Hand-over after the visit to the online hobby brand.

They want a beginner's camera quadcopter, sold ready to fly through their own web shop at about 90 euros. That leaves 25 euros for the craft at the factory gate. They plan 100,000 a year. Most buyers have never flown. Returns of their present craft come from crashes, dead motors and cartons that arrive damaged, so it must travel assembled in their carton, which is 400 x 400 x 120 mm inside, with room left for padding.

What they ask for:
- Mass ready to fly: 135 g.
- Flight time: 0.13 h, just under 8 minutes, at an average draw of 14 W.
- It runs at 3.7 V, because it must charge from the USB charger that they already sell. The charger's lead takes a keyed two-pole plug at 3.0 mm pitch.
- 720p video live to a phone over Wi-Fi, also recorded on a microSD card. The picture must sit level.
- It holds its height with the sticks released.
- A beginner can tell nose from tail, also at dusk.
- It survives a fall of 0.5 m onto a hard floor, any way up.
- Drifting into a wall at 1 m/s must not bring the blades against the wall or stop them.
- A blocked propeller must lose power within half a second.
- The battery is changed without tools, and nothing comes loose that can be lost in grass.
- Propellers and whatever else breaks first are replaced at home with one small screwdriver. A dead motor can be changed by their repair desk without soldering.

It will be flown indoors and outside in still, dry weather. Rain is excluded in the instructions.

Processes, suppliers and construction are ours to choose. They will judge us on the return rate as much as on the price.

---

**Eight minutes from a small cell**

The energy comes first. 14 W for 0.13 h is 1.82 Wh, and a 500 mAh cell at 3.7 V holds 1.85 Wh. Such a pack measures 43 x 25 x 8 mm and weighs about 16 g. A larger one would cost mass that I don't have.

So the rotors must be frugal. For a given lift, the ideal power is inversely proportional to the propeller's diameter. The carton allows 400 mm, and I want about 20 mm of padding at each side, which leaves 360 mm. Four propellers of 146 mm fit inside that with guards, on axes 180 mm apart across the craft and 174 mm along it. The discs of neighbours are then 27.6 mm apart at their closest.

The cheap alternative is a 65 mm propeller straight on the motor. It needs 146/65 = 2.2 times the power. My motors take about 12 W in hover, so that layout would want some 27 W, and it fails.

The large propeller needs about 4 mN m in hover and 7.3 mN m at full throttle. An 8.5 x 20 mm brushed coreless motor gives 0.75 mN m per ampere above 0.17 A. Driving the propeller directly, it would draw 5.5 A just to hover, close to the 6.8 A that it takes when blocked. I therefore gear it down with one spur stage, 11 teeth to 63, or 5.73 to 1. At 2 A and 92 % efficiency it gives 0.75 x 1.83 x 5.73 x 0.92 = 7.2 mN m, level with full throttle and with nothing to spare. Brushless motors would last longer, but each needs a three-phase controller, where a brushed one needs a single transistor. The 25 euros decide for brushed.

I estimate 0.66 N of lift per rotor at full throttle. At 150 g each must carry 0.15 x 9.81 / 4 = 0.37 N, so the craft can climb with a reserve of about 1.8 to 1. One diagonal turns clockwise and the other anticlockwise, with propellers of opposite pitch, so that their torques cancel. Curved arrows on arms and blades show the owner which propeller goes where.

**A body that is its own frame**

A central frame with tube arms would need joints, covers and separate gear housings. Two moulded shells that meet at mid-height do all of that, and 100,000 a year pays for the moulds. They are ABS with a 0.9 mm wall. Shells, battery door and battery cover come to about 50 g; polycarbonate, at 1.20 against 1.05 g/cm³, would add 7 g. From the middle of the crown to a pod's end is about 142 mm, nearly 160 times the wall, so I go no thinner. The shells and the parts that clip to them draw straight out of their moulds, which keeps the tools cheap.

Each drive is one PA6 carrier. It holds the motor in a socket and the 2 mm hardened steel shaft in two oil-filled bronze bushes at the ends of a tower, 17.3 mm over their outer faces. The gears' centre distance therefore lies within one moulding and doesn't depend on how the shells close. Lift runs from the propeller through the shaft's head and the gear's hub into the lower bush. In an upside-down landing the propeller hubs touch first, at 105.5 mm, about 1 mm above the guards. Two ribs on the carrier lead that blow from the tower to posts in the lower shell.

**Blades, walls and floors**

Full rings would protect best. But a ring at the guard's 84 mm reach is about 530 mm long, where an outer hoop is 152 mm. At roughly 10.6 mm² of polypropylene, that is 14 g more for the four. I take the hoops, each on three upswept spokes. The gap from blade tip to hoop is 9 mm at its narrowest in plan. Three toes hook each guard under the upper shell and one screw holds it, so a broken one is a two-minute job.

Two PA6 skids snap into the lower shell. They put the camera's underside 28.5 mm above the floor and pull out when a leg breaks.

**The battery and its door**

The pack slides in from the rear under a smooth cover. A loose hatch would be lost, so the door is hinged, with its latch moulded in one piece with it. The pins drop into cradles that are open at the top, and the battery cover closes these when it is fitted. A foam pad on the door holds the pack and takes up 1 mm of length either way. The plug is mated outside the doorway and pushed in above the cover.

**Electronics and wires**

The flight board, 38 x 41 mm, stands on the battery cover. It carries the inertial sensor, a barometer under open-cell foam for holding height, the radio and the motors' four transistors. A 20 milliohm shunt in each motor's circuit lets the controller hold a blocked motor to 2 A, and all four go off after 0.2 s.

At full throttle the pack gives 8.4 A, through a plug rated at 9 A. A small slide switch can't carry that, so it feeds only the logic and the camera, 0.3 A. The motors' transistors are held off without it.

Each arm has a motor pair and a light pair, pressed into slots in the ribs below the rim. Both end in keyed plugs on the board, so a motor can be changed without soldering. Green lights at the front and amber ones behind show from below which way the craft points.

The camera is a bought Wi-Fi module in its own case under the belly. A gimbal would break the budget. The lens sits on a keyed square base in a hood with a square neck, which sets the horizon.

**Assembly and repair**

Switch board, lenses and light boards go into the lower shell, then the four finished drives. Door, battery cover and flight board follow, and the leads are plugged in. The upper shell closes with twelve screws from below. Battery, camera, skids, guards and propellers come last, from outside. To change a motor, the repair desk removes the propellers, the guards and those twelve screws.

**Check against the brief**

- Carton: it fits, at 360 x 354 x 105.5 mm over guards and hubs. That leaves about 20 mm for padding at the sides but only 7 mm above and below, and whether this protects the hubs in the post is to be tested.
- Mass, 135 g: missed. Body 50, motors 20, carriers 5, rotors 16, guards 14, skids 7, boards and small parts 12, camera 10 and battery 16 make 150 g. The 0.9 mm walls are the main reason. To save all 15 g there they would have to shrink to 0.9 x 35 / 50 = 0.63 mm, and the 142 mm to a pod's end would be 225 times that, so I ask the brand before the shells' moulds are ordered: is 150 g acceptable?
- Flight time and power: to be tested, with nothing in hand. An average of 3.7 A is 13.7 W, and 0.5 / 3.7 = 0.135 h, with the cell emptied and no reserve. A pack that cuts out in the air drops the craft on whoever is below, so the controller must read the cell's voltage through a divider on the flight board, which isn't in the model yet, and land by itself in time. The voltage at which it starts down has to be found by test before release, and the early landing may cost us the 0.13 h. A larger, heavier cell could win it back.
- 3.7 V and the charger's plug: met, one cell and a keyed plug at 3.0 mm pitch.
- Video to phone and card: met by the module. Level picture: set by the keyed seats, to be tested in flight.
- Holding height: sensors provided, to be tested.
- Nose from tail: met in daylight, by green propellers at the front. Not shown at dusk: the green and amber lights sit under the arms, hidden from above, and may need windows in the upper shell.
- Fall of 0.5 m: to be tested. It is 0.15 x 9.81 x 0.5 = 0.74 J. I estimate that one carrier yields at about 110 N on its tower. Four would need 0.74 / 440 = 0.0017 m to stop the craft, and the guards join in only after 1 mm, so the hoops must be raised above the hubs to land first.
- Wall at 1 m/s: to be tested, and my main doubt. The spokes are 2 mm wide. They should fend off a slow drift, but a harder bump can bend them into the propeller, and the cut-off then has to act. The brief allows no such stop, so the spokes' bending under 0.15 x 1² / 2 = 0.075 J has to be worked out, and they must grow thicker if it closes the 9 mm gap.
- Blocked propeller: the controller is to cut the power after 0.2 s, to be tested.
- Battery without tools, nothing loose: met.
- Home repair: propellers and guards have one screw each, skids none. Whether one screwdriver serves both is to be tested, as the propellers' 1 mm screws have a smaller cross than the guards' 1.7 mm ones. If it doesn't, both must get the same cross. Motors change without soldering, though the body must be opened.
- Dead motors: the brushes' life isn't known. Finished drives must run at hover load until they fail, before we release them.
- Dry use: the gear housings and vents are open, which suits still, dry weather only.
- 25 euros: not costed, which has to happen before we order moulds. Brushed motors, straight-draw moulds, a fixed camera and snap-in skids serve it.

The battery plug's 0.6 A of margin at full throttle is the other thing I would watch. Its heating at 8.4 A has to be measured before release.

design.py (build123d, millimetres) builds the pieces and their assembly, and ends with product, the parts list, where each made piece names the folder of its shop programs. Its other words: bodies: what moves as one, the first standing still; joins: how the copies of a body hold; joints: a tree, each at 0 in the pose drawn; after: joints that move first; holds_by: the pair that keeps a setting, or hand, or load; stops: copies that meet at the end of a range; couples: gears, screws, belts and cables; cables: drawn only; order: each copy with the way it comes from, and how far; show: about six seconds of the product at work; limbs: a latch, tab or flap that bends as part of its piece; yearly: how many are made in a year; spec: the ratings, loads, sizes and flows of such a product; aside: pushed off its place meanwhile; drives: what moves each axis; balances: it walks, flies, swims or balances. Part 1 of 2:

FILE: design.py
"""Camera quadcopter, 360 mm class: two moulded shells, four geared coreless drives, guards, skids and a Wi-Fi camera.

The nose (green propellers, lens) points to -y. In an arm's own frame the rotor axis is the origin and x points outward.
"""
import math
from bisect import bisect
from functools import cache

from build123d import *


# Rotors: side in x, side in y, sense seen from above (1 anticlockwise), blade angle
ROTOR_X, ROTOR_Y = 90, 87
ROTORS = {"rear left": (-1, 1, -1, 49.5), "rear right": (1, 1, 1, 137), "front right": (1, -1, -1, 49.5), "front left": (-1, -1, 1, 137)}
ARM_LENGTH = math.hypot(ROTOR_X, ROTOR_Y)
ARMS = [Location((sx * ROTOR_X, sy * ROTOR_Y, 0), math.degrees(math.atan2(sy * ROTOR_Y, sx * ROTOR_X))) for sx, sy, _, _ in ROTORS.values()]
PODS = [Location((sx * ROTOR_X, sy * ROTOR_Y, 0), math.degrees(math.atan2(sy, sx))) for sx, sy, _, _ in ROTORS.values()]

# Skin of the two shells
SEAM_Z, BELLY_Z, DECK_Z = 71, 51.5, 82.5
WALL, RIB, SKIN_RIB = 0.9, 0.9, 0.55  # ribs behind the upper skin are 0.6 of its wall
LIP_H, LIP_INSET, LIP_PLAY = 0.9, 0.45, 0.05  # the stepped seam
WAIST = 33.8
POD_R, POD_SHIFT = 15.5, 1.3
ARM_OUTLINE = [(-92, 17.2), (-80, 12.7), (-65, 9.9), (-50, 8.5), (-32, 7.9), (-20, 8.5), (-11, 11.4), (-4.5, 14.3)]  # along the arm, half width
CROWN = [(0, 94.8), (25, 93.8), (45, 91), (63, 87.8), (80, 85), (95, 83.2), (110, DECK_Z)]  # distance from the middle, height
KEEL = [(0, 48.5), (8, 49), (14, 51.1), (20, 55.4), (26, 59.4), (33, 62.4), (41, 64), (52, 65), (70, 65.5)]  # distance from the centre plane, height
FULLNESS = {1: [(0, 0.95), (60, 0.9), (100, 0.9), (124, 1.6)], -1: [(0, 0.95), (100, 0.95), (124, 1)]}  # how square the shoulders are, along an arm
RIDGE = [(-68, 2.4, 5, -0.5, 0.5), (-51, 4, 7.4, 0.3, 0.7), (-34, 7.6, 12, 1.1, 0.9), (-17, 12, 18.5, 1.9, 0.7), (0, 11.6, 20, 2.3, 0.2),
         (17, 9.2, 16.5, 1.9, 0.1), (34, 7, 11.8, 1.1, 0.2), (51, 5, 7.8, 0.3, 0.3), (68, 3, 5.4, -0.5, 0.4)]  # along the diagonal: edge, foot, rise, camber
RIDGE_FOOT = 3

# Upper shell, in an arm's frame
CAP_S, CAP_R, CAP_Z = -10.6, 6.4, 91.6
NECK_R, NECK_Z = 4.9, 84.5
CAP_FRONT = (-5.4, -3.9)  # the sloping face toward the hub, at its top and its foot
REBATE_Z, REBATE_S = 77.7, 0.5
TONGUE_R, TONGUE_TIP = 7.5, 12.2
TOES, TOE_W, TOE_H, TOE_L = [(REBATE_S, 10.5), (REBATE_S, -10.5), (TONGUE_TIP, 0)], 3, 1.8, 2  # where a guard hooks under the shell
ARROW_W, ARROW_H, ARM_ARROW, BLADE_ARROW = 0.7, 0.15, (-22.2, 3.1, 75, 285), (0, 9, -28, 20)  # centre, radius, from and to which angle
VENT_S, VENT_PITCH, VENT_COUNT, VENT_W, VENT_Z = -61.3, 3.35, 5, 1.4, 78.5
VENT_INNER = (6.9, -0.2)  # where the first vent ends toward the spine, and the step from vent to vent
UPPER_RIBS = [(-34, 78.5), (-43, 79.5), (-70, 82), (-95, 88)]  # along the arm, lower edge

# Lower shell
HOUSING_R, HOUSING_Z, LOBE_R, GRILLE_R = 11.8, 61.5, 4.6, 7.2
HOUSING_ROUND, HOUSING_BLEND = 2, (64.2, 66.9)
SLOT_S, SLOT_PITCH, SLOT_W, SLOT_Z = -13.4, 2.7, 1.2, 70
LENS_S, LENS_L, LENS_W, LENS_Z, LENS_SEAT_Z, LENS_T = -42, 27, 8.4, 63.9, 67, 1.05
SEAT_S, SEAT_L, SEAT_W, SEAT_Z = -77.5, 26, 9, 61  # the skids' seats
LOWER_RIB_S, LOWER_RIB_Z = -61, 70.6
WAY_W, WAY_Z, WAY_SLOT = 5.6, 68, 1.4  # the ribs' slots, which grip an arm's wires two abreast: off the centre line, floor, width
BAY_X, BAY_FRONT, BAY_REAR, BAY_FLOOR, BAY_ROOF = 13.1, -17.6, 20, 56, 64.9  # 0.9 over the cell is its room to swell
BLOCK_X, BLOCK_Y, BLOCK_W, BLOCK_L, BLOCK_Z = 17.7, 4.3, 9, 29, 52
SPRUE_AT, SPRUE_D = (0, -3), 6
SWITCH_Y, SWITCH_L, PORT_Y, PORT_Z = 9.5, 8.5, -3.8, 56.6
PANEL_AT, PANEL_W, PANEL_L, PANEL_WIRE_X = (17.1, 2.5), 5.6, 25.6, 15.6  # the board that carries switch and port

# Screws: diameter, length; their places
SHELL_SCREW, GUARD_SCREW, SMALL_SCREW, MOUNT_SCREW, BOARD_SCREW, HUB_SCREW = (1.7, 6), (1.7, 14), (1.4, 5), (1.4, 4), (1.4, 12), (1, 6)
PILOT, CLEAR, WELL_D, BOSS_D = 0.8, 0.25, 3.6, 3.2
TIP_S, TIP_SEAT, TIP_GRIP = 14.2, 68.2, 3.6
ARM_SCREW, ARM_SEAT = (-20.7, 4.6), 67.6  # a pair
ROOT_SCREW_S, ROOT_SEAT, ROOT_JOINT = -83.5, 80.8, 82
MOUNT_SCREWS = [(11, 18), (-11, 18)]
PANEL_SCREWS = [(PANEL_AT[0], 2.1), (PANEL_AT[0], -8.3)]

# Drive
MODULE, PINION_TEETH, GEAR_TEETH, SHIFT, BACKLASH = 0.3, 11, 63, 0.3, 0.05
MOTOR_S = -MODULE * (PINION_TEETH + GEAR_TEETH) / 2
MOTOR_D, MOTOR_L, MOTOR_SHAFT, MOTOR_OUT, MOTOR_Z = 8.5, 20, 1, 4.5, 67.8
PINION_Z, PINION_H = 63.3, 3.4
GEAR_Z, GEAR_H, GEAR_HUB_Z = 63.7, 2.3, 67.05
SHAFT_D, SHAFT_PLAY, SHAFT_TOP, SHAFT_HEAD = 2, 0.04, 96.2, (3.4, 0.8)
FLAT_Y, FLAT_Z, WASHER_D, WASHER_T = 0.6, 92.4, 3.8, 0.4
BUSH_D, BUSH_L, TOWER_D, TOWER_Z, END_FLOAT = 4, 2, 5.9, 67.2, 0.2
KNURL, CRUSH = 0.05, 0.1  # how far knurls and crush ribs stand into what they grip
PLATE_Z, PLATE_T, EAR, EAR_PIN, EAR_RIB_H = 68.6, 1.1, (3, 11.8), 1.5, 7
SOCKET_D = MOTOR_D + 1.8

# Propeller: radius; straight and bulged edge in plan; heights of the leading and the trailing edge; thickness
BLADE = [(2.5, 3.4, -3.4, 100.6, 98.2, 1.7), (7, 4.9, -6.5, 100.8, 96.8, 1.4), (12, 6.4, -10.3, 100.8, 95.2, 1.15), (17, 7.3, -13.5, 100.7, 93.8, 1), (22.5, 7.3, -14.9, 100.5, 93, 0.95),
         (28, 7, -14, 100.3, 93.4, 0.9), (36, 6.5, -12.1, 100, 94.2, 0.85), (46, 6, -9.9, 99.6, 95.2, 0.8), (56, 5.4, -7.7, 99.2, 96.1, 0.8), (66, 4.8, -5.4, 98.8, 97, 0.8), (75, 4.4, -3.4, 98.5, 97.7, 0.8)]
PROP_R, TIP_R, CAMBER = 73.2, 4, 0.06
BLADE_EDGE, BLADE_ROUND = 0.74, 0.2  # blunt enough to fill
HUB_TOP, HUB_SCREW_Z, HUB_SEAT = 105.5, 94.2, 2.6
HUB = [(3.1, NECK_Z + END_FLOAT), (3.4, 92.5), (3.9, 95.8), (5.1, 97.9), (5.1, 100.7), (4, 101.6)]  # radius, height

# Guard, in its pod's frame
HOOP_S, HOOP_R, HOOP_ANGLE, HOOP_Z, HOOP_H = -16.6, 100.8, 43.3, 102.5, 3.8
HOOP_W, HOOP_TUCK, BEAD_D, BEAD = (4, 2.9), 0.7, 4.8, (55.6, 68.1)
SPOKE_S, SPOKE_ANGLE, SPOKE_W = -3, 35.7, 2
SPOKE = [(28, 80.1, 4.6), (40, 80.1, 4.5), (52, 80.3, 4.3), (64, 81.2, 4), (75, 83.3, 3.7), (84, 86.8, 3.3), (91, 91.6, 3), (96.5, 97.2, 2.7), (100.6, 102.3, 2.4)]  # from the hoop's centre: distance, height, depth
COLLAR_R = 14.9

# Skid: y, z of its centre line from the top of a leg to the middle; x by height
SKID_PATH = [(36.5, SEAT_Z), (36.5, 52), (36.6, 38), (36.6, 22), (36.2, 11), (33.5, 5.2), (28, 3.3), (15, 3.5), (0, 3.7)]
SKID_X = [(-10, 42.2), (3, 42.4), (20, 43), (35, 42.7), (50, 40.9), (SEAT_Z, 37.4), (70, 33)]
SKID_W, SKID_T = 4.8, 3
PEG_W, PEG_T, PEG_L, PEG_BARB, PEG_RETURN = 5, 3.4, 6, 0.6, 60  # split snap pegs, and the angle of their barbs' return
FOOT_Y, FOOT_L, FOOT_W = 28.7, 14.5, 4.2
PEG_AT = (SKID_X[-2][1], SKID_PATH[0][0])

# Battery door
DOOR_W, DOOR_TONGUE, DOOR_GAP, DOOR_T = 28, 16, 0.2, 1.05
DOOR_SILL, DOORWAY_Y = 54.4, 30.4
HINGE_Y, HINGE_Z, PIN_D, PIN_L = 26.3, 52.6, 2, 3
CRADLE_Z = HINGE_Z + PIN_D / 2 + 0.1
STRUT_HEAD, STRUT_FOOT, STRUT_W, STRUT_TOE = BAY_REAR + 0.3, HINGE_Y - 2.1, 4.2, 1.2  # the cover's struts: front edge at top and foot, width, toe
LATCH_W, LATCH_T, LATCH_Y, LATCH_Z, GRIP_Y, BARB = 7, 1.5, 23.1, (64.9, 70), 35.8, 0.85
BOW_R = (LATCH_Z[1] - LATCH_Z[0]) / 2

# Battery pack, 3.7 V 500 mAh, over its protection board and wrapping; its pad, squeezed by 28 %
CELL_W, CELL_L, CELL_T = 25, 43, 8
PAD_X, PAD_W, PAD_H, PAD_T, PAD_SQUEEZE = -2.5, 17, 6.5, 5, 1.4
PAD_SEAT = BAY_FRONT + CELL_L + PAD_T - PAD_SQUEEZE
PLUG_AT, PLUG_PITCH, PLUG_W, PLUG_H, PLUG_L, SOCKET_L = (8.8, 15), 3, 6.4, 3.6, 7, 10  # the mated pair lies on the bay's cover
BATTERY_WIRE, COMB_Y = 1.3, 11

# Flight board and its sockets (x, y, turn)
BOARD_W, BOARD_L, BOARD_T, BOARD_Z, BOARD_HOLE = 38, 41, 0.8, 71, (16, 17.5)
MOTOR_SOCKETS, MOTOR_PITCH, SMALL_PITCH = [(sx * 15.9, sy * 10.6, 90) for sx, sy, _, _ in ROTORS.values()], 2.5, 1.25
LIGHT_SOCKETS = [(sx * 16.4, sy * 3.6, 90) for sx, sy, _, _ in ROTORS.values()]
SWITCH_SOCKET, CAMERA_SOCKET, BATTERY_PADS = (9.5, 17.8, 0), (9.3, -17.8, 0), (-8.8, 16.5, 0)
BARO_AT, AERIAL_AT = (9.5, 0.55), (-9.5, -18.3)
FOAM_AT, FOAM_SIZE, FOAM_WINDOW, FOAM_R = (BARO_AT[0], 0), (9.4, 10.4), (3.4, 4.4), 0.6
BARO_H, FOAM_FRAME_T, FOAM_T = 0.95, 1.5, 2
STRIP_L, STRIP_W, STRIP_PAD = 26, 7.6, (-9.4, 1.1)

# Camera
CAMERA_W, CAMERA_L, CAMERA_Y, CAMERA_Z = 24, 38, -10, 36.5
CASE_TOP = [(0, 24, 38, 4), (7, 23, 37, 4), (10.5, 19, 34, 3)]  # above the seam, width, length, corner
CASE_BOTTOM = [(0, 24, 38, 4), (-3.2, 22.8, 37.2, 4), (-6.2, 15, 35, 3), (-8, 5.5, 32.5, 2)]
CASE_WALL, HOOD_D, HOOD_FRONT = 1.1, 16, -39.6
HOOD_NECK, HEAD_BASE, LUG, LUG_GAP = 9, 7, (1.7, 3), 1.4  # both square; the lugs' width and height, and the room for the case's wall
CASE_SCREWS, HANG_SCREWS = [(7.8, -13), (-7.8, -13)], [(0, -16), (0, 2)]
MOUNT_W, MOUNT_T, MOUNT_FRONT, PLINTH = 27, 1.1, -21, (17.5, 26, -7)  # plinth: width, length, y
MOUNT_REAR, STOP_Y, STOP_W = 24.7, 25.38, 14  # the open door stops on a ledge 4 below its hinge
HOOK_X, HOOK_W, HOOK_L, HOOK_Z = 9, 4, 1.6, BELLY_Z + WALL + 0.15  # the mount's front hooks into the belly
GILLS = [(7.2, (5.7, 6.9), (3.7, 4.9)), (7.2, (-18.3, -16.8), (-24, -19.4))]  # half width; front and rear edge at the tips, and in the middle
CARD_X, CARD_Y = -4.8, -2
ANTENNA_D, ANTENNA_L, ANTENNA_RISE = 2.7, 23, 13


# ---------------------------------------------------------------- shared features
def curve(table, x):
    """The value at x on a smooth curve through a table, level at both ends."""
    xs = [row[0] for row in table]
    x = min(max(x, xs[0]), xs[-1])
    k = min(bisect(xs, x), len(xs) - 1)
    rates = [0, *((b[1] - a[1]) / (b[0] - a[0]) for a, b in zip(table, table[1:])), 0]
    p, q = (2 * a * b / (a + b) if a * b > 0 else 0 for a, b in (rates[k - 1:k + 1], rates[k:k + 2]))
    h = xs[k] - xs[k - 1]
    t = (x - xs[k - 1]) / h
    return (1 + 2 * t) * (1 - t) ** 2 * table[k - 1][1] + t * t * (3 - 2 * t) * table[k][1] + h * t * (1 - t) * ((1 - t) * p - t * q)


def post(d, z0, z1, at=((0, 0),), draft=0.9, mode=Mode.ADD):
    """Round posts or cored holes, d across at z1 and wider toward z0."""
    height = abs(z1 - z0)
    with Locations(*[Location((x, y, z0), (0 if z1 > z0 else 180, 0, 0)) for x, y in at]):
        if draft:
            Cone(d / 2 + height * math.tan(math.radians(draft)), d / 2, height, align=UP, mode=mode)
        else:
            Cylinder(d / 2, height, align=UP, mode=mode)


def slab(length, width, z0, z1, at=((0, 0),), draft=0.6, mode=Mode.ADD):
    """Ribs, blocks or windows, length by width at z1 and wider toward z0. A third number in a place turns it."""
    grow = 2 * abs(z1 - z0) * math.tan(math.radians(draft))
    ends = [Wire.make_rect(length + more, width + more, Plane.XY.offset(z)) for more, z in ((grow, z0), (0, z1))]
    with Locations(*[Location((x, y, 0), turn[0] if turn else 0) for x, y, *turn in at]):
        add(Solid.make_loft(ends, ruled=True), mode=mode)


def taper(d, z, rise, at=((0, 0),), mode=Mode.SUBTRACT):
    """Lead-ins: cones of 45 degrees, d across at z, that narrow over rise."""
    with Locations(*[Location((x, y, z), (0 if rise > 0 else 180, 0, 0)) for x, y in at]):
        Cone(d / 2, d / 2 - abs(rise), abs(rise), align=UP, mode=mode)


def arrow(s, radius, start, end, sense):
    """An upright prism on the curved arrow that shows which way a rotor turns."""
    tail, head = (start, end)[::sense]
    with BuildPart() as mark:
        with BuildSketch(Plane((s, 0, DECK_Z - 3))):
            SlotArc(CenterArc((0, 0), radius, tail, head - tail), ARROW_W)
            with PolarLocations(radius, 1, head):
                RegularPolygon(1.5 * ARROW_W, 3, rotation=90 * sense)
        extrude(amount=30)
    return mark.part


def both(x, y):
    return [(x, y), (x, -y)]


def pair(x, y):
    return [(x, y), (-x, y)]


def corners(x, y):
    return [(x, y), (-x, y), (-x, -y), (x, -y)]


def strand(plane, width, height, full=2.6):
    """A rounded section, fuller than an ellipse."""
    turns = [math.radians(30 * k) for k in range(12)]
    bulge = lambda v: math.copysign(abs(v) ** (2 / full), v)
    points = [plane.from_local_coords((width / 2 * bulge(round(math.sin(t), 9)), height / 2 * bulge(round(math.cos(t), 9)), 0)) for t in turns]
    return Face(Wire([Edge.make_spline(points, periodic=True, parameters=list(range(13)))]))


UP = (Align.CENTER, Align.CENTER, Align.MIN)
CUT = Mode.SUBTRACT


# ---------------------------------------------------------------- the skin
@cache
def rim(flank):
    """The seam of the rear right arm, from the middle of a waist to the pod's widest place."""
    frame, side = Plane(ARMS[1]), -1 if flank else 1
    points = [frame.from_local_coords((s, side * w, 0)) for s, w in [*ARM_OUTLINE, (POD_SHIFT, POD_R)]]
    start, way = ((WAIST, 0, 0), (0, 1, 0)) if flank else ((0, WAIST, 0), (1, 0, 0))
    return Edge.make_spline([start, *points], [way, frame.x_dir])


@cache
def station(f):
    """Both seam points and the spine point of the section a fraction f out along the arm."""
    seams, way = [rim(flank) @ f for flank in (0, 1)], Plane(ARMS[1]).x_dir
    lag = (rim(0) @ 0 + rim(1) @ 0).dot(way) / 2 * math.exp(-7 * f) * (1 - f * f)
    return seams, way * ((seams[0] + seams[1]).dot(way) / 2 - lag)


def skin_point(side, flank, f, t):
    """A point of the upper (1) or lower (-1) skin; t runs from the seam over the shoulder to the spine."""
    seams, spine = station(f)
    across = spine - seams[flank]
    root = math.sqrt(across.length)
    lean = 0.55 / root
    p = seams[flank] + across * (lean * t + (1 - lean) * t * t)
    top = curve(CROWN, p.length) if side > 0 else curve(KEEL, p.X)
    rise = 1 - (1 - t) ** (curve(FULLNESS[side], spine.length) * root)
    return Vector(p.X, p.Y, SEAM_Z + (top - SEAM_Z) * rise)


def skin_section(side, f, inset, count=14, step=0.002):
    """One section from seam to seam, moved into the shell by inset."""
    halves, way = [], Plane(ARMS[1]).x_dir
    for flank in (0, 1):
        points = []
        for t in (k / count for k in range(count + 1)):
            p = skin_point(side, flank, f, t)
            if inset:
                along = skin_point(side, flank, min(f + step, 1), t) - skin_point(side, flank, max(f - step, 0), t)
                if f in (0, 1):
                    along = way if f else Vector(1 - flank, flank, 0)
                over = skin_point(side, flank, f, min(t + step, 1)) - skin_point(side, flank, f, max(t - step, 0))
                normal = along.cross(over).normalized()
                p -= normal * math.copysign(inset, normal.Z * side)
                if t == 0:
                    p = Vector(p.X, p.Y, SEAM_Z - side * 0.5)
            points.append(p)
        halves.append(points)
    spine = (halves[0][-1] + halves[1][-1]) / 2
    spine = Vector(0, 0, spine.Z) if f == 0 else Vector(*tuple(station(f)[1])[:2], spine.Z) if f == 1 else spine
    return [Edge.make_spline(points, parameters=list(range(count + 1))) for points in (halves[0][:-1] + [spine], [spine] + halves[1][-2::-1])]


@cache
def skin(side, inset, rows=32):
    """The solid between the seam and the skin: one lofted arm with its revolved end, mirrored four ways."""
    sections = [skin_section(side, round(k / rows - 0.135 * math.sin(2 * math.pi * k / rows), 9), inset) for k in range(rows + 1)]
    faces = list(Shell.make_loft([Wire(edges) for edges in sections]).faces())
    faces.append(Face.revolve(sections[-1][1], 180, Axis(station(1)[1], (0, 0, 1))))
    faces += [face.mirror(Plane.YZ) for face in faces]
    faces += [face.mirror(Plane.XZ) for face in faces]
    level = (sections[0][0] @ 0).Z
    seam = [e for e in Shell(faces).edges() if abs((e @ 0.5).Z - level) < 1e-3 and e.length > 1]
    return Solid(Shell([*faces, Face(Wire(seam))])).fix()


def seam(inset, z, count=40):
    """The seam's outline, moved into the shell by inset, at height z."""
    spot = lambda flank, f: rim(flank) @ f + (rim(flank) % f).cross(Vector(0, 0, 1 - 2 * flank)) * inset + Vector(0, 0, z)
    edges = [Edge.make_spline([spot(flank, k / count) for k in range(count + 1)], parameters=list(range(count + 1))) for flank in (0, 1)]
    edges.append(Edge.make_three_point_arc(edges[0] @ 1, Plane(ARMS[1]).from_local_coords((POD_SHIFT + POD_R - inset, 0, z)), edges[1] @ 1))
    edges += [edge.mirror(Plane.YZ) for edge in edges]
    return Wire(edges + [edge.mirror(Plane.XZ) for edge in edges])


@cache
def seam_step(play):
    """The lip on the lower shell's rim, or with play its rebate in the upper shell's. It stops at the doorway and at the pods' screws."""
    low, high = SEAM_Z - 4 * play, SEAM_Z + LIP_H + 2 * play
    with BuildPart() as step:
        add(Solid.make_loft([seam(LIP_INSET - play, low), seam(LIP_INSET + 0.06 - play, high)], ruled=True))
        extrude(Face(seam(WALL - 0.02 + 8 * play, low - 1)), 4, dir=(0, 0, 1), mode=CUT)
        slab(DOOR_W + 2 - 12 * play, 12, low - 1, high + 1, [(0, WAIST)], draft=0, mode=CUT)
        with Locations(*PODS):
            slab(6, 7 - 12 * play, low - 1, high + 1, [(TIP_S + 1, 0)], draft=0, mode=CUT)
    return step.part


def ridge(inset):
    """The raised band that runs from the front left arm to the rear right one."""
    frame, sections = Plane(ARMS[1]), []
    for (d, edge, foot, rise, camber), (_, other_edge, other_foot, _, other_camber) in zip(RIDGE, RIDGE[::-1]):
        spot = lambda w, up: frame.from_local_coords((d - ARM_LENGTH, w - math.copysign(0.35 * inset, w), curve(CROWN, math.hypot(d, w)) + up - inset))
        a, b, c, e = spot(foot, -RIDGE_FOOT), spot(edge, rise - camber), spot(-other_edge, rise - other_camber), spot(-other_foot, -RIDGE_FOOT)
        sections.append(Wire([Edge.make_line(a, b), Edge.make_spline([b, spot((edge - other_edge) / 2, rise), c], parameters=[0, 1, 2]), Edge.make_line(c, e), Edge.make_line(e, a)]))
    return Solid.make_loft(sections)


# ---------------------------------------------------------------- upper shell
def teardrop(z, big, small):
    """The outline round motor cap and shaft neck."""
    cos = (big - small) / -CAP_S
    sin = math.sqrt(1 - cos * cos)
    a, b = [(CAP_S + big * cos, k * big * sin, z) for k in (1, -1)], [(small * cos, k * small * sin, z) for k in (1, -1)]
    return Wire([Edge.make_three_point_arc(a[0], (CAP_S - big, 0, z), a[1]), Edge.make_line(a[1], b[1]),
                 Edge.make_three_point_arc(b[1], (small, 0, z), b[0]), Edge.make_line(b[0], a[0])])


def motor_cap(inset):
    with BuildPart() as cap:
        extrude(Face(teardrop(79, CAP_R - inset, NECK_R - inset)), CAP_Z - inset - 79, dir=(0, 0, 1), taper=2.5)
        fillet(cap.edges().group_by(Axis.Z)[-1], 1.2 - inset)
        top, foot = (s - inset for s in CAP_FRONT)
        with BuildSketch(Plane.XZ):
            Polygon((foot, NECK_Z - inset), (8, NECK_Z - inset), (8, CAP_Z + 1), (top - 0.2, CAP_Z + 1), align=None)
        extrude(amount=10, both=True, mode=CUT)
    return cap.part


def tongue(inset, z):
    """The raised land on a pod that a guard's collar goes round."""
    with BuildSketch(Plane.XY.offset(z)) as land:
        with Locations((TONGUE_TIP - 20, 0)):
            SlotOverall(40 - 2 * inset, 2 * (TONGUE_R - inset))
    return land.sketch


def rebate(inset):
    with BuildPart() as step:
        slab(24, 40, DECK_Z + 3, REBATE_Z - inset, [(REBATE_S - inset + 12, 0)], draft=1.5)
        extrude(tongue(inset, REBATE_Z - inset - 0.5), 10, taper=1.5, mode=CUT)
    return step.part


@cache
def upper_form(inset):
    """The upper shell as one solid: its outside at inset 0, its room at inset WALL."""
    with BuildPart() as form:
        add(skin(1, inset))
        add(ridge(inset))
        with Locations(*PODS):
            add(rebate(inset), mode=CUT)
        with Locations(*ARMS):
            add(motor_cap(inset))
        if not inset:
            add(Compound([arm * arrow(*ARM_ARROW, row[2]) for arm, row in zip(ARMS, ROTORS.values())]) & Pos(0, 0, ARROW_H) * skin(1, 0))
    return form.part


def vent(k, side):
    """The k-th slanted vent on one shoulder of an arm."""
    s, w = VENT_S + k * VENT_PITCH, side * (VENT_INNER[0] + k * VENT_INNER[1])
    with BuildPart() as slot:
        with BuildSketch(Plane.XY.offset(VENT_Z)):
            with Locations(Location((s - 2.6, w + side * 2.6), -side * 45)):
                SlotOverall(9, VENT_W)
        extrude(amount=12, taper=-0.6)
    return slot.part


@cache
def upper_openings():
    """Vents, cap notches and the holes for shafts and guard screws."""
    with BuildPart() as cuts:
        for name, arm in zip(ROTORS, ARMS):
            with Locations(arm):
                add([vent(k, side) for side in (1, -1) for k in range(VENT_COUNT) if (name, side) != ("rear left", 1) or k > 1])
        with Locations(*ARMS):
            slab(3, 2.8, CAP_Z + 1, CAP_Z - 3, [(CAP_S - 5.7, 0)])
            slab(3, 2.4, CAP_Z + 1, CAP_Z - 3, both(CAP_S + 0.6, 5.7))
            slab(2.6, 2.8, CAP_Z + 1, NECK_Z + 1.5, both(CAP_FRONT[0] + 0.1, 1.9))
            post(TOWER_D + 0.25, NECK_Z + 1, NECK_Z - 1.5, draft=0)
        with Locations(*PODS):
            post(GUARD_SCREW[0] + CLEAR, REBATE_Z + 1, SEAM_Z + TIP_GRIP, [(TIP_S, 0)], draft=0)
            post(PILOT * GUARD_SCREW[0], REBATE_Z, SEAM_Z - 1, [(TIP_S, 0)], draft=0)  # the screw shuts the pod with the guard off too
    return cuts.part


def toe_windows():
    """Windows in the walls of a pod's rebate, cored from below, that take the guard's toes."""
    with BuildPart() as windows:
        with Locations(*PODS):
            slab(1.4, TOE_W + 0.3, SEAM_Z - 1, REBATE_Z + TOE_H + 0.05, [(s - 0.65, w) for s, w in TOES], draft=0.5)
    return windows.part


def neck_lead_ins():
    """Cones under the pods' necks that find the four bearing towers."""
    with BuildPart() as cones:
        with Locations(*ARMS):
            taper(TOWER_D + 1.3, NECK_Z - WALL - 0.1, 0.6, mode=Mode.ADD)
    return cones.part


def thumb_scoop():
    """The shallow arch over the door's latch."""
    with BuildPart() as scoop:
        with BuildSketch(Plane.XZ.offset(0.35 - WAIST)):
            with Locations((0, SEAM_Z - 0.8)):
                Circle(4.4)
        extrude(amount=-3)
    return scoop.part


def closed_upper_shell():
    """The upper shell before its openings."""
    bosses = [(both(*ARM_SCREW), PLATE_Z + PLATE_T, 83), ([(ROOT_SCREW_S, 0)], ROOT_JOINT, 94)]
    with BuildPart() as fittings:
        with Locations(*ARMS):
            for places, foot, top in bosses:  # cored up to the skin
                post(BOSS_D - 0.05, top, max(foot, SEAM_Z - 1), places, draft=0.7)
                post(1.1, foot + 3, top + 0.5, places, draft=0.6, mode=CUT)
            slab(SKIN_RIB, 3, 83, SEAM_Z + LIP_H + 0.5, both(ARM_SCREW[0], ARM_SCREW[1] + 2.4), draft=0.5)
            slab(RIB + 0.1, 5.6, REBATE_Z, SEAM_Z - 1, both(EAR[0], EAR[1] + 1))
            with Locations((MOTOR_S, 0)), PolarLocations(MOTOR_D / 2 + 0.3, 2, 135, 180):  # keep the motor in its seat
                slab(2.4, RIB + 0.1, CAP_Z, MOTOR_Z + MOTOR_L + 0.3)
            for s, z in UPPER_RIBS:
                slab(SKIN_RIB - 0.1, 44, 96, z, [(s, 0)], draft=0.5)
        with Locations(*PODS):
            post(4, REBATE_Z, SEAM_Z - 1, [(TIP_S, 0)])
            slab(3, 2.6, REBATE_Z, SEAM_Z - 1, [(TIP_S + 1.7, 0)])
    with BuildPart() as room:
        add(upper_form(WALL))
        add(fittings.part, mode=CUT)
    with BuildPart() as shell:
        add(upper_form(0))
        add(room.part, mode=CUT)
        add(seam_step(LIP_PLAY), mode=CUT)
        with Locations(*ARMS):  # spigots that reach into the lower shell and clamp the carrier's tail and ears
            post(BOSS_D - 0.1, SEAM_Z + 0.5, PLATE_Z + PLATE_T, both(*ARM_SCREW), draft=0)
            slab(RIB + 0.1, 3.4, SEAM_Z + 0.5, PLATE_Z + PLATE_T, both(*EAR), draft=0)
            for places, foot, _ in bosses:
                post(PILOT * SHELL_SCREW[0], foot - 1, foot + SHELL_SCREW[1] - 0.6, places, draft=0, mode=CUT)
                taper(SHELL_SCREW[0] + 0.4, foot - 0.1, 0.5, places)
    return shell.part


@cache
def make_upper_shell():
    with BuildPart() as shell:
        add(closed_upper_shell())
        add(neck_lead_ins(), mode=CUT)
        add(toe_windows(), mode=CUT)
        add(upper_openings(), mode=CUT)
        add(thumb_scoop(), mode=CUT)
    return shell.part


# ---------------------------------------------------------------- lower shell
def gear_housing(inset):
    """A cup with a rounded rim that blends into the pod, and the pinion's lobe."""
    r, floor, (low, high) = HOUSING_R - 0.2 - inset, HOUSING_Z + inset, (z + inset / 2 for z in HOUSING_BLEND)
    with BuildPart() as cup:
        with BuildSketch(Plane.XZ) as section:
            with BuildLine():
                Polyline((r + 1.3, high), (r + 1.3, 68), (0, 68), (0, floor), (r, floor), (r + 0.1, low))
                TangentArc((r + 0.1, low), (r + 1.3, high), tangent=(0.1, low - floor))
            make_face()
            fillet(section.vertices().group_by(Axis.Y)[0].sort_by(Axis.X)[-1], HOUSING_ROUND - inset)
        revolve(axis=Axis.Z)
    with BuildPart() as lobe:
        post(2 * (LOBE_R - inset), 68, HOUSING_Z + 0.3 + inset, [(MOTOR_S + 1, 0)], draft=2.5)
        fillet(lobe.edges().group_by(Axis.Z)[0], 1.2 - inset)
    return cup.part + lobe.part


def skid_seat(inset):
    with BuildPart() as seat:
        floor = SEAT_Z + 1.1 * inset
        with BuildSketch(Plane.XY.offset(67)):
            with Locations((SEAT_S, 0)):
                SlotOverall(SEAT_L + 1.5 - 2 * inset, SEAT_W + 1.5 - 2 * inset)
        extrude(amount=-11, taper=7)
        with BuildSketch(Plane.XZ):
            with BuildLine():
                Polyline((-95, floor - 4.5), (-95, 50), (-60, 50), (-60, floor), (-79, floor))
                TangentArc((-79, floor), (-95, floor - 4.5), tangent=(-1, 0))
            make_face()
        extrude(amount=8, both=True, mode=CUT)
        if not inset:
            fillet([e for e in seat.edges() if e.bounding_box().max.Z < floor + 0.1 and abs(e.center().Y) + abs(e.center().X + 79) > 0.1], 1)
    return seat.part


def switch_block(inset):
    with BuildPart() as block:
        with BuildSketch(Plane.XY.offset(62)):
            with Locations((BLOCK_X, BLOCK_Y)):
                RectangleRounded(BLOCK_W + 0.6 - 2 * inset, BLOCK_L + 0.6 - 2 * inset, 2.2 - inset)
        extrude(amount=BLOCK_Z + inset - 62, taper=2)
    return block.part


@cache
def lower_form(inset):
    """The lower shell as one solid: its outside at inset 0, its room at inset WALL."""
    with BuildPart() as form:
        add(skin(-1, inset))
        slab(60, 80, 40, BELLY_Z + inset, draft=0, mode=CUT)
        with Locations(*ARMS):
            add(gear_housing(inset))
            add(skid_seat(inset))
        add(switch_block(inset))
    return form.part


def lens_outline(grow, z):
    with BuildSketch(Plane.XY.offset(z)) as outline:
        with Locations((LENS_S, 0)):
            SlotOverall(LENS_L + 2 * grow, LENS_W + 2 * grow)
    return outline.sketch


@cache
def lower_openings():
    """Everything that is formed from the outside: windows, slots, screw wells and sockets."""
    clear = SHELL_SCREW[0] + CLEAR
    with BuildPart() as arm:
        extrude(lens_outline(0.1, LENS_SEAT_Z + 0.3), -6)
        post(3.4, HOUSING_Z - 1, HOUSING_Z + 1.3, draft=0)
        with BuildSketch(Plane.XY.offset(HOUSING_Z - 1)):
            for middle in (60, 180, 300):
                SlotArc(CenterArc((0, 0), GRILLE_R, middle - 32, 64), 2.6)
            SlotCenterPoint(((MOTOR_S - GRILLE_R) / 2, 0), (MOTOR_S + 0.4, 0), 2.4)
        extrude(amount=2.4)
        for k in (-1, 0, 1):
            s = SLOT_S + k * SLOT_PITCH
            slab(SLOT_W, 6, 64.5, SLOT_Z, both(s, curve(ARM_OUTLINE, s) + 0.9))
        for places, seat, top in ((both(*ARM_SCREW), ARM_SEAT, PLATE_Z), ([(ROOT_SCREW_S, 0)], ROOT_SEAT, ROOT_JOINT)):
            post(WELL_D, 56, seat, places, draft=0.5)
            post(clear, seat - 1, top + 0.3, places, draft=0)
    with BuildPart() as cuts:
        with Locations(*ARMS):
            add(arm.part)
        with Locations(*PODS):
            post(3.8, 63, TIP_SEAT, [(TIP_S, 0)])
            post(clear, TIP_SEAT - 1, SEAM_Z + 1, [(TIP_S, 0)], draft=0)
        slab(PEG_W + 0.2, PEG_T + 0.2, SEAT_Z - 1, SEAT_Z + PEG_L + 0.3, corners(*PEG_AT), draft=0.5)
        post(PILOT * MOUNT_SCREW[0], BELLY_Z - 1, BAY_FLOOR - 1.2, MOUNT_SCREWS, draft=0)  # blind, as the cell lies above
        slab(HOOK_W + 0.4, HOOK_L + MOUNT_T + 0.5, BELLY_Z - 1, BELLY_Z + 1.3, pair(HOOK_X, MOUNT_FRONT + (HOOK_L + MOUNT_T + 0.2) / 2), draft=0)
        slab(2.5, 5.4, BLOCK_Z - 1, BLOCK_Z + 1.3, [(BLOCK_X, SWITCH_Y)], draft=0)
        slab(CAMERA_HEADER[1] + 0.5, CAMERA_HEADER[0] + 0.5, BLOCK_Z - 1, BLOCK_Z + 1.3, [(BLOCK_X, PORT_Y)], draft=0)
        slab(DOOR_W + 2 * DOOR_GAP - 0.2, 12, BELLY_Z - 1, SEAM_Z + 1, [(0, DOORWAY_Y + 6)], draft=0.5)
        slab(DOOR_TONGUE + 2 * DOOR_GAP, 8, BELLY_Z - 1.5, CRADLE_Z + 0.3, [(0, HINGE_Y + 2.6)], draft=0.5)
    return cuts.part


def cradles():
    """The door's pins lie in these slots, which are open upward until the bay's cover shuts them."""
    with BuildPart() as slots:
        with BuildSketch(Plane.YZ):
            with Locations((HINGE_Y, HINGE_Z + 1.55)):
                SlotCenterToCenter(3, PIN_D + 0.2, rotation=90)
        extrude(amount=DOOR_TONGUE / 2 + PIN_L + 0.2, both=True)
    return slots.part


def bay_rails():
    """The two rails that the cell slides in on, ramped toward the door."""
    rear = HINGE_Y - 2
    with BuildPart() as rails:
        slab(RIB, rear - BAY_FRONT, BELLY_Z, BAY_FLOOR, pair(5, (rear + BAY_FRONT) / 2 - 0.3), draft=0.5)
        with BuildSketch(Plane.YZ):
            Polygon((rear - 4, BAY_FLOOR + 0.5), (rear + 1, BAY_FLOOR - 2.5), (rear + 1, BAY_FLOOR + 0.5), align=None)
        extrude(amount=BAY_X, both=True, mode=CUT)
    return rails.part


@cache
def make_lower_shell():
    well_boss, cradle_x = WELL_D + 2 * WALL, DOOR_TONGUE / 2 + 2.1
    with BuildPart() as arm:
        extrude(lens_outline(1.05, LENS_SEAT_Z), -4.2, taper=-0.6)
        post(well_boss, 64, PLATE_Z, both(*ARM_SCREW))
        post(well_boss + 0.15, 56, SEAM_Z + 1, [(ROOT_SCREW_S, 0)], draft=0.5)
        post(3, 64, PLATE_Z, both(*EAR))
        post(EAR_PIN, PLATE_Z - 1, PLATE_Z + PLATE_T - 0.45, both(*EAR), draft=0)
        taper(EAR_PIN, PLATE_Z + PLATE_T - 0.45, 0.35, both(*EAR), Mode.ADD)
        slab(RIB - 0.2, 32, 52, LOWER_RIB_Z, [(LOWER_RIB_S, 0), (ROOT_SCREW_S, 0)], draft=0.5)
        slab(3, WAY_SLOT, LOWER_RIB_Z + 1, WAY_Z, [*both(LOWER_RIB_S, WAY_W), *both(ROOT_SCREW_S, WAY_W)], mode=CUT)
    with BuildPart() as fittings:
        with Locations(*ARMS):
            add(arm.part)
        with Locations(*PODS):
            post(5.3, 64, SEAM_Z + 1, [(TIP_S, 0)])
        slab(PEG_W + 2.1, PEG_T + 2.1, 60, SEAT_Z + PEG_L, corners(*PEG_AT))
        # battery bay: walls, front stop and rails
        slab(RIB, BAY_REAR - BAY_FRONT, BELLY_Z, BAY_FLOOR + 4, pair(BAY_X + RIB / 2, (BAY_REAR + BAY_FRONT) / 2), draft=0.5)
        slab(13, RIB, BELLY_Z, BAY_FLOOR + 7, [(0, BAY_FRONT - RIB / 2 - 0.05)], draft=0.5)
        add(bay_rails())
        post(3.2, BELLY_Z, BAY_FLOOR - 0.2, MOUNT_SCREWS)
        slab(4.4, 4.2, BELLY_Z, CRADLE_Z, pair(cradle_x, HINGE_Y))
        post(3, BELLY_Z, BAY_ROOF, corners(*BOARD_HOLE), draft=0.5)
        slab(2, RIB, BELLY_Z, BAY_FLOOR + 3.8, corners(BAY_X + 1.2, BOARD_HOLE[1] - 0.4))
        # bosses and a rib under the switch board
        post(2.9, BLOCK_Z, PORT_Z, PANEL_SCREWS)
        slab(BLOCK_W, RIB, BLOCK_Z, PORT_Z, [(BLOCK_X, SWITCH_Y + SWITCH_L / 2 + 0.8)])
    with BuildPart() as room:
        add(lower_form(WALL))
        add(fittings.part, mode=CUT)
    with BuildPart() as shell:
        add(lower_form(0))
        add(room.part, mode=CUT)
        add(seam_step(0))
        with Locations(*ARMS):  # tall, so that the upper shell's bosses are short enough to core
            post(well_boss - 0.05, SEAM_Z - 0.2, ROOT_JOINT + 1.2, [(ROOT_SCREW_S, 0)], draft=0.5)
            post(BOSS_D + 0.15, ROOT_JOINT + 2, ROOT_JOINT, [(ROOT_SCREW_S, 0)], draft=2, mode=CUT)
            taper(BOSS_D + 1.4, ROOT_JOINT + 1.3, -0.7, [(ROOT_SCREW_S, 0)])
        slab(4.6, 3, BELLY_Z + 0.4, BELLY_Z - WALL, pair(cradle_x - 0.1, HINGE_Y + 0.25), draft=2)  # the cradles' floors
        post(SPRUE_D, BELLY_Z + 0.4, BELLY_Z - WALL, [SPRUE_AT], draft=2)  # the sprue is cut off here, in the camera mount's hollow
        add(cradles(), mode=CUT)
        post(PILOT * BOARD_SCREW[0], BAY_ROOF + 1, BOARD_Z - BOARD_SCREW[1], corners(*BOARD_HOLE), draft=0, mode=CUT)
        post(PILOT * MOUNT_SCREW[0], PORT_Z + 1, BLOCK_Z + 0.8, PANEL_SCREWS, draft=0, mode=CUT)
        add(lower_openings(), mode=CUT)
    return shell.part


# ---------------------------------------------------------------- battery bay
def cover_leg():
    """A strut from the cover's rear corner down to the toe that shuts a door pin in its cradle."""
    top, toe, lean = BAY_ROOF + WALL, CRADLE_Z + STRUT_TOE, 0.14
    with BuildPart() as leg:
        with BuildSketch(Plane.XZ.offset(-HINGE_Y)):
            Polygon((DOOR_TONGUE / 2 + 0.4, CRADLE_Z), (BAY_X + WALL, CRADLE_Z), (BAY_X + WALL + lean, BAY_ROOF), (BOARD_HOLE[0], BAY_ROOF), (BOARD_HOLE[0], top),
                    (BAY_X + lean, top), (BAY_X, toe), (DOOR_TONGUE / 2 + 0.4, toe), align=None)
        extrude(amount=10, both=True)
        with BuildSketch(Plane.YZ):
            Polygon((STRUT_FOOT, CRADLE_Z), (STRUT_FOOT + STRUT_W, CRADLE_Z), (STRUT_FOOT + STRUT_W, toe), (STRUT_HEAD + STRUT_W, BAY_ROOF), (STRUT_HEAD + STRUT_W, top),
                    (STRUT_HEAD - 1, top), (STRUT_HEAD - 1, BAY_ROOF), (STRUT_HEAD, BAY_ROOF), (STRUT_FOOT, toe), align=None)
        extrude(amount=BOARD_W, mode=Mode.INTERSECT)
    return leg.part


def make_battery_cover():
    """The bay's smooth roof. The flight board stands on its four spacers, and the battery's leads and plug lie between the two."""
    top, eye, length = BAY_ROOF + WALL, 5, BOARD_HOLE[1] + 2.5 + BAY_REAR + 0.2
    with BuildPart() as cover:
        slab(2 * (BAY_X + WALL), length, BAY_ROOF, top, [(0, BAY_REAR + 0.2 - length / 2)], draft=0)
        chamfer(cover.edges().group_by(Axis.Y)[-1].sort_by(Axis.Z)[0], 0.45)
        slab(1, length - 7, BAY_ROOF + 0.1, BAY_ROOF - 0.4, pair(CELL_W / 2 - 2.8, 0), draft=60)  # ramped lands hold the cell's edges down; its middle may swell
        post(eye, BAY_ROOF - 0.8, top, corners(*BOARD_HOLE), draft=0)
        post(3.7, top, BOARD_Z, corners(*BOARD_HOLE))
        add(cover_leg())
        add(mirror(cover_leg(), Plane.YZ, mode=Mode.PRIVATE))
        slab(RIB, SOCKET_L + 3, top, top + 2, [(PLUG_AT[0] + way * (PLUG_W + RIB + 0.3) / 2, PLUG_AT[1] - 3) for way in (1, -1)])  # the plug's trough
        slab(2 * PLUG_PITCH + 1.2, 1.6, top, top + 2.6, [(BATTERY_PADS[0], COMB_Y)])  # the comb takes the pull off the soldered leads
        slab(BATTERY_WIRE, 3, top + 3, top, [(x, COMB_Y) for x, _ in pin_places(*BATTERY_PADS, 2, PLUG_PITCH)], draft=0, mode=CUT)
        post(3.15, BAY_ROOF - 1, BAY_ROOF, corners(*BOARD_HOLE), draft=8, mode=CUT)
        post(BOARD_SCREW[0] + CLEAR, BOARD_Z + 1, BAY_ROOF - 1, corners(*BOARD_HOLE), draft=0.7, mode=CUT)
    return cover.part


def latch_room():
    """The gap inside the door's hairpin latch, between its two legs."""
    low, high, bow = LATCH_Z[0] + LATCH_T, LATCH_Z[1] - LATCH_T, LATCH_Y + BOW_R
    with BuildPart() as gap:
        with BuildSketch(Plane.YZ):
            with BuildLine():
                Polyline((bow, low), (40, low - 0.2), (40, high + 0.25), (bow, high))
                ThreePointArc((bow, high), (LATCH_Y + LATCH_T, (low + high) / 2), (bow, low))
            make_face()
        extrude(amount=LATCH_W / 2 + 1, both=True)
    return gap.part


def door_latch():
    """A hairpin: pinch its two tips, and the barb drops from behind the upper shell's rim."""
    (low, high), bow, catch = LATCH_Z, LATCH_Y + BOW_R, WAIST - WALL - 0.2
    with BuildPart() as latch:
        with BuildSketch(Plane.YZ):
            with BuildLine():
                Polyline((bow, low), (GRIP_Y, low - 0.15), (GRIP_Y, high + 0.2), (catch, high + 0.3), (catch, SEAM_Z + BARB),
                         (catch - 0.5, SEAM_Z + BARB), (catch - 3.8, high + 0.05), (bow, high))
                ThreePointArc((bow, high), (LATCH_Y, (low + high) / 2), (bow, low))
            make_face()
        extrude(amount=LATCH_W, both=True)
        with Locations(Location((0, 0, high), (-90, 0, 0))):
            slab(LATCH_W - 0.4, 20, GRIP_Y + 0.2, LATCH_Y - 1, draft=0.9, mode=Mode.INTERSECT)
        add(latch_room(), mode=CUT)
    return latch.part


def door_tongue():
    """The wedge between the door and its hinge."""
    ends = [Wire.make_polygon([(x, y, z) for x, z in ((-half, low), (half, low), (half, high), (-half, high))])
            for y, half, low, high in ((HINGE_Y, DOOR_TONGUE / 2, HINGE_Z - 0.95, HINGE_Z + 0.9), (HINGE_Y + 10, DOOR_TONGUE / 2 - 0.2, HINGE_Z - 0.7, HINGE_Z + 5.4))]
    return Solid.make_loft(ends, ruled=True)


def pad_seat():
    """Three ribs on the door, whose level edges carry the battery's pad."""
    with BuildPart() as ribs:
        with Locations(Location((PAD_X, 0, BAY_FLOOR + CELL_T / 2), (-90, 0, 0))):
            slab(PAD_W, RIB + 0.2, WAIST + 3, PAD_SEAT, [(0, k * 2.6) for k in (-1, 0, 1)])
        add(skin(-1, WALL / 2), mode=Mode.INTERSECT)
    return ribs.part


def make_battery_pad():
    """Foam that keeps the cell home, and takes up packs to 1 mm longer or shorter."""
    with BuildPart() as pad:
        with BuildSketch():
            RectangleRounded(PAD_W, PAD_H, FOAM_R)
        extrude(amount=PAD_T)
    return pad.part


@cache
def make_battery_door():
    with BuildPart() as door:
        slab(DOOR_W, 14, DOOR_SILL, SEAM_Z - DOOR_GAP, [(0, HINGE_Y + 9.5)], draft=0)
        add(skin(-1, DOOR_T), mode=CUT)
        add(door_tongue())
        add(skin(-1, 0), mode=Mode.INTERSECT)
        with Locations(Location((0, HINGE_Y, HINGE_Z), (0, 90, 0))):
            Cylinder(PIN_D / 2, DOOR_TONGUE + 2 * PIN_L)
        slab(LATCH_W + 2, 8, LATCH_Z[0] + 1, SEAM_Z + 1, [(0, WAIST)], draft=0, mode=CUT)
        add(door_latch())
        add(pad_seat())
    return door.part


# ---------------------------------------------------------------- drive
def gear_outline(teeth, shift, z):
    """Involute teeth, 20 degrees, with a tooth on +x."""
    pitch, pressure = MODULE * teeth / 2, math.radians(20)
    base, tip, root = pitch * math.cos(pressure), pitch + MODULE * (1 + shift), pitch - MODULE * (1.4 - shift)
    involute = lambda a: math.tan(a) - a
    half = lambda r: (MODULE * (math.pi / 2 + 2 * shift * math.tan(pressure)) - BACKLASH) / (2 * pitch) + involute(pressure) - involute(math.acos(min(base / r, 1)))
    spot = lambda r, a: (r * math.cos(a), r * math.sin(a), z)
    edges, step = [], 2 * math.pi / teeth
    for k in range(teeth):
        up, down = ([spot(r, k * step + way * half(r)) for r in (root, (root + tip) / 2, tip)] for way in (-1, 1))
        edges += [Edge.make_three_point_arc(*up), Edge.make_line(up[2], down[2]), Edge.make_three_point_arc(*down[::-1]),
                  Edge.make_line(down[0], spot(root, (k + 1) * step - half(root)))]
    return Face(Wire(edges))


def make_main_gear():
    with BuildPart() as gear:
        extrude(gear_outline(GEAR_TEETH, -SHIFT, GEAR_Z), GEAR_H, dir=(0, 0, 1))
        post(MODULE * GEAR_TEETH - 2.9, GEAR_Z + GEAR_H + 1, GEAR_Z + 0.9, draft=2, mode=CUT)
        post(BUSH_D - 0.2, GEAR_Z + 0.5, GEAR_HUB_Z, draft=1)
        with PolarLocations(5, 5):
            post(3.6, GEAR_Z - 1, GEAR_Z + 2, draft=0, mode=CUT)
        post(SHAFT_D, GEAR_Z - 1, GEAR_HUB_Z + 1, draft=0, mode=CUT)
        chamfer(gear.edges().filter_by(GeomType.CIRCLE).group_by(Axis.Z)[0].sort_by(SortBy.LENGTH).filter_by(lambda e: abs(e.radius - SHAFT_D / 2) < 1e-6), 0.25)
    return gear.part


def make_pinion():
    with BuildPart() as pinion:
        extrude(gear_outline(PINION_TEETH, SHIFT, PINION_Z), PINION_H, dir=(0, 0, 1))
        post(MOTOR_SHAFT - 0.01, PINION_Z - 1, PINION_Z + PINION_H + 1, draft=0, mode=CUT)
        with Locations((0, 0, PINION_Z + PINION_H - 0.2)):
            Cone(MOTOR_SHAFT / 2 - 0.1, MOTOR_SHAFT / 2 + 0.3, 0.4, align=UP, mode=CUT)
    return pinion.part

def make_rotor_shaft():
    """Knurled where the gear sits; hardened and ground above it. The flat at its end turns the propeller to the cross hole."""
    head, head_h = SHAFT_HEAD
    knurl, journal = SHAFT_D / 2 + KNURL, (SHAFT_D - SHAFT_PLAY) / 2
    with BuildPart() as shaft:
        with BuildSketch(Plane.XZ):
            Polygon((0, GEAR_Z - head_h), (head / 2 - 0.2, GEAR_Z - head_h), (head / 2, GEAR_Z - head_h + 0.2), (head / 2, GEAR_Z), (knurl, GEAR_Z), (knurl, GEAR_HUB_Z - 0.4),
                    (journal, GEAR_HUB_Z - 0.2), (journal, SHAFT_TOP - 0.25), (journal - 0.25, SHAFT_TOP), (0, SHAFT_TOP), align=None)
        revolve(axis=Axis.Z)
        with Locations(Location((0, 0, HUB_SCREW_Z), (90, 0, 0))):
            Cylinder(HUB_SCREW[0] / 2 + 0.025, 4, mode=CUT)
        slab(3, 1, FLAT_Z, SHAFT_TOP + 1, [(0, FLAT_Y + 0.5)], draft=0, mode=CUT)
    return shaft.part


def make_shaft_washer():
    """Pushed on above the upper bush: it holds the spindle up while no propeller does."""
    with BuildPart() as washer:
        Cylinder(WASHER_D / 2, WASHER_T, align=UP)
        Hole((SHAFT_D - SHAFT_PLAY - 0.06) / 2)
    return washer.part


def make_bush():
    with BuildPart() as bush:
        Cylinder(BUSH_D / 2, BUSH_L, align=UP)
        Hole(SHAFT_D / 2)
        chamfer(bush.edges().filter_by(GeomType.CIRCLE), 0.15)
    return bush.part


def ear_rib():
    top, reach = PLATE_Z + PLATE_T, math.hypot(*EAR) - 2
    with BuildPart() as rib:
        slab(reach - 2.4, RIB + 0.2, PLATE_Z + 0.5, top + EAR_RIB_H, [(reach / 2 + 1.2, 0)])
        with BuildSketch(Plane.XZ):
            Polygon((2, top + EAR_RIB_H + 0.3), (reach + 1, top + 0.8), (reach + 1, top + EAR_RIB_H + 0.3), align=None)
        extrude(amount=RIB, both=True, mode=CUT)
    return rib.part


def make_drive_carrier():
    top, socket_top, clip = PLATE_Z + PLATE_T, MOTOR_Z + MOTOR_L / 2, SOCKET_D / 2 + WAY_SLOT + 0.6
    with BuildPart() as carrier:
        with BuildSketch(Plane.XY.offset(PLATE_Z)):
            for end, width in (((ARM_SCREW[0], 0), 4.6), *((ear, 3.4) for ear in both(*EAR))):
                SlotCenterPoint((end[0] / 2, end[1] / 2), end, width)
            SlotCenterPoint((ARM_SCREW[0], 0), ARM_SCREW, 3.8)
            SlotCenterPoint((MOTOR_S, clip / 2), (MOTOR_S, clip - 0.3), 2.8)
        extrude(amount=PLATE_T)
        post(TOWER_D, PLATE_Z, NECK_Z)
        chamfer(carrier.edges().group_by(Axis.Z)[-1], 0.3)
        post(SOCKET_D, PLATE_Z, socket_top, [(MOTOR_S, 0)])
        for d, low, s in ((TOWER_D, TOWER_Z, 0), (SOCKET_D, MOTOR_Z - 0.9, MOTOR_S)):
            post(d + 0.1, PLATE_Z + 0.1, low, [(s, 0)], draft=0)
        slab(5, RIB, PLATE_Z + 0.5, socket_top - 0.5, [(-4.6, 0)])
        for s, w in both(*EAR):  # ribs lead a landing on the hubs from the tower out to the shell's posts
            with Locations(Rot(0, 0, math.degrees(math.atan2(w, s)))):
                add(ear_rib())
        slab(2, RIB, PLATE_Z + 0.5, top + 4.5, [(MOTOR_S, clip)])  # a prong and a fork hold the motor's leads clear of the upper shell
        slab(2, RIB, PLATE_Z + 0.5, top + 2.8, both(ARM_SCREW[0] - 0.6, (WAY_SLOT + RIB) / 2))
        post(MOTOR_D, socket_top + 1, MOTOR_Z + 2.5, [(MOTOR_S, 0)], mode=CUT)
        post(MOTOR_D - 0.04, socket_top + 1, MOTOR_Z, [(MOTOR_S, 0)], draft=0, mode=CUT)
        with Locations((MOTOR_S, 0)), PolarLocations(MOTOR_D / 2 + 0.1, 3):  # crush ribs grip the motor above its short straight seat
            post(0.6, MOTOR_Z, socket_top - 0.2)
        post(MOTOR_D - 2 * CRUSH, socket_top + 1, MOTOR_Z, [(MOTOR_S, 0)], draft=0, mode=CUT)
        post(5, MOTOR_Z - 2, MOTOR_Z + 1, [(MOTOR_S, 0)], draft=0, mode=CUT)
        post(3, TOWER_Z + 1, NECK_Z - 1, draft=0.7, mode=CUT)
        for mouth, floor in ((TOWER_Z - 1, TOWER_Z + BUSH_L), (NECK_Z + 1, NECK_Z - BUSH_L)):
            post(BUSH_D - 0.02, mouth, floor, draft=0, mode=CUT)
        for low in (TOWER_Z, NECK_Z - BUSH_L):  # crush ribs in the bushes' seats
            with PolarLocations(BUSH_D / 2 - CRUSH + 0.25, 3, 60):
                post(0.5, low, low + BUSH_L, draft=0)
        for z, way, d, s in ((socket_top, 0, MOTOR_D, MOTOR_S), (NECK_Z, 0, BUSH_D, 0), (TOWER_Z, 180, BUSH_D, 0)):  # lead-ins
            with Locations(Location((s, 0, z), (way, 0, 0))):
                Cone(d / 2 - 0.2, d / 2 + 0.5, 1.2, mode=CUT)
        post(SHELL_SCREW[0] + CLEAR, PLATE_Z - 1, top + 1, both(*ARM_SCREW), draft=0, mode=CUT)
        post(EAR_PIN + 0.2, PLATE_Z - 1, top + 1, both(*EAR), draft=0, mode=CUT)
    return carrier.part


def make_motor_can():
    """Coreless motor 8.5 x 20; its front face is z = 0 and its shaft points to +z."""
    with BuildPart() as can:
        post(MOTOR_D, -MOTOR_L, 0, draft=0)
        fillet(can.edges().group_by(Axis.Z)[-1], 0.4)
        post(3, -0.1, 0.5, draft=0)
        post(MOTOR_D - 1, -MOTOR_L - 1, 0.4 - MOTOR_L, draft=0, mode=CUT)
        post(MOTOR_SHAFT + 0.06, 1, 2 - MOTOR_L, draft=0, mode=CUT)
    return can.part


def make_reverse_motor_can():
    """The same can, with its brushes timed for the other sense."""
    return make_motor_can()


def make_reverse_motor_shaft():
    return make_motor_shaft()


def make_motor_shaft():
    with BuildPart() as shaft:
        post(MOTOR_SHAFT, 3 - MOTOR_L, MOTOR_OUT, draft=0)
        chamfer(shaft.edges().group_by(Axis.Z)[-1], 0.1)
        with PolarLocations(MOTOR_SHAFT / 2 + KNURL - 0.1, 8):  # the knurl under the pinion
            post(0.2, MOTOR_OUT - PINION_H + 0.4, MOTOR_OUT - 0.4, draft=0)
    return shaft.part


# ---------------------------------------------------------------- propeller
def mean_line(row, sense, t):
    """A point of a blade's cambered mean line, t from 0 at the raised leading edge to 1 at the trailing edge. The sense says which edge leads."""
    r, straight, bulged, lead_z, trail_z, _ = row
    lead, trail = (straight, bulged)[::sense]
    return Vector(r, lead + (trail - lead) * t, lead_z + (trail_z - lead_z) * t + 4 * CAMBER * (straight - bulged) * t * (1 - t))


def blade(sense):
    sections, along = [], (0, 0.1, 0.3, 0.55, 0.8, 1)
    for row in BLADE:
        half = [Vector(0, 0, (BLADE_EDGE + (row[5] - BLADE_EDGE) * f) / 2) for f in (0, 0.7, 1, 0.9, 0.55, 0)]
        back, face = ([mean_line(row, sense, t) + h * way for t, h in zip(along, half)] for way in (1, -1))
        nose, tail = (mean_line(row, sense, t) + Vector(0, way * sense * BLADE_ROUND, 0) for t, way in ((0, 1), (1, -1)))
        sections.append(Wire([Edge.make_spline(back, parameters=list(along)), Edge.make_three_point_arc(back[-1], tail, face[-1]),
                              Edge.make_spline(face[::-1], parameters=[1 - t for t in along[::-1]]), Edge.make_three_point_arc(face[0], nose, back[0])]))
    with BuildPart() as tip:  # what the rounded tip takes off
        slab(12, 20, 90, 105, [(PROP_R + 1, 0)], draft=0)
        with BuildSketch(Plane.XY.offset(89)):
            with Locations((PROP_R - 10, 0.2)):
                RectangleRounded(20, 10.4, TIP_R)
        extrude(amount=17, mode=CUT)
    return Solid.make_loft(sections) - tip.part


def hub_screw_hole():
    """Spot face, clearance and pilot of the cross screw, along -y."""
    with BuildPart() as hole:
        with Locations(Location((0, 0, HUB_SCREW_Z), (-90, 0, 0))):
            post(2.3 * HUB_SCREW[0], 6, HUB_SEAT, draft=0)
            post(HUB_SCREW[0] + 0.15, HUB_SEAT + 1, 0, draft=0)
            post(PILOT * HUB_SCREW[0], 1, -6, draft=0)
    return hole.part


def hub_bore():
    """It ends on the shaft's end and has the shaft's flat, so that the cross holes meet; its mouth has room for the shaft's washer."""
    foot, flat = HUB[0][1], FLAT_Y + 0.02
    with BuildPart() as bore:
        post(SHAFT_D + 0.02, foot, SHAFT_TOP, draft=0)
        with BuildSketch(Plane.YZ):
            Polygon((flat, SHAFT_TOP + 1), (flat, FLAT_Z + 0.6), (flat + 0.5, FLAT_Z + 0.1), (flat + 0.5, SHAFT_TOP + 1), align=None)
        extrude(amount=SHAFT_D, both=True, mode=CUT)
        post(1, SHAFT_TOP - 0.5, SHAFT_TOP + 5)
        post(WASHER_D + 0.3, foot - 1, foot + WASHER_T + 0.1, draft=0)
        taper(SHAFT_D + 0.8, foot + WASHER_T, 0.5, mode=Mode.ADD)
    return bore.part


@cache
def propeller(sense):
    with BuildPart() as prop:
        with BuildSketch(Plane.XZ):
            with BuildLine():
                Polyline((0, HUB_TOP), (0, HUB[0][1]), *HUB)
                ThreePointArc(HUB[-1], (2.9, HUB_TOP - 1.15), (0, HUB_TOP))
            make_face()
        revolve(axis=Axis.Z)
        with PolarLocations(0, 2):
            add(blade(sense))
        add(arrow(*BLADE_ARROW, sense) & Pos(0, 0, ARROW_H) * blade(sense))  # it points as the one on the propeller's own arm does
        add(hub_bore(), mode=CUT)
        add(hub_screw_hole(), mode=CUT)
    return prop.part


def make_propeller_a():
    """Left-handed, clockwise: the outline of B with the opposite pitch, so that the torques cancel."""
    return propeller(-1)


def make_propeller_b():
    """Right-handed, anticlockwise."""
    return propeller(1)
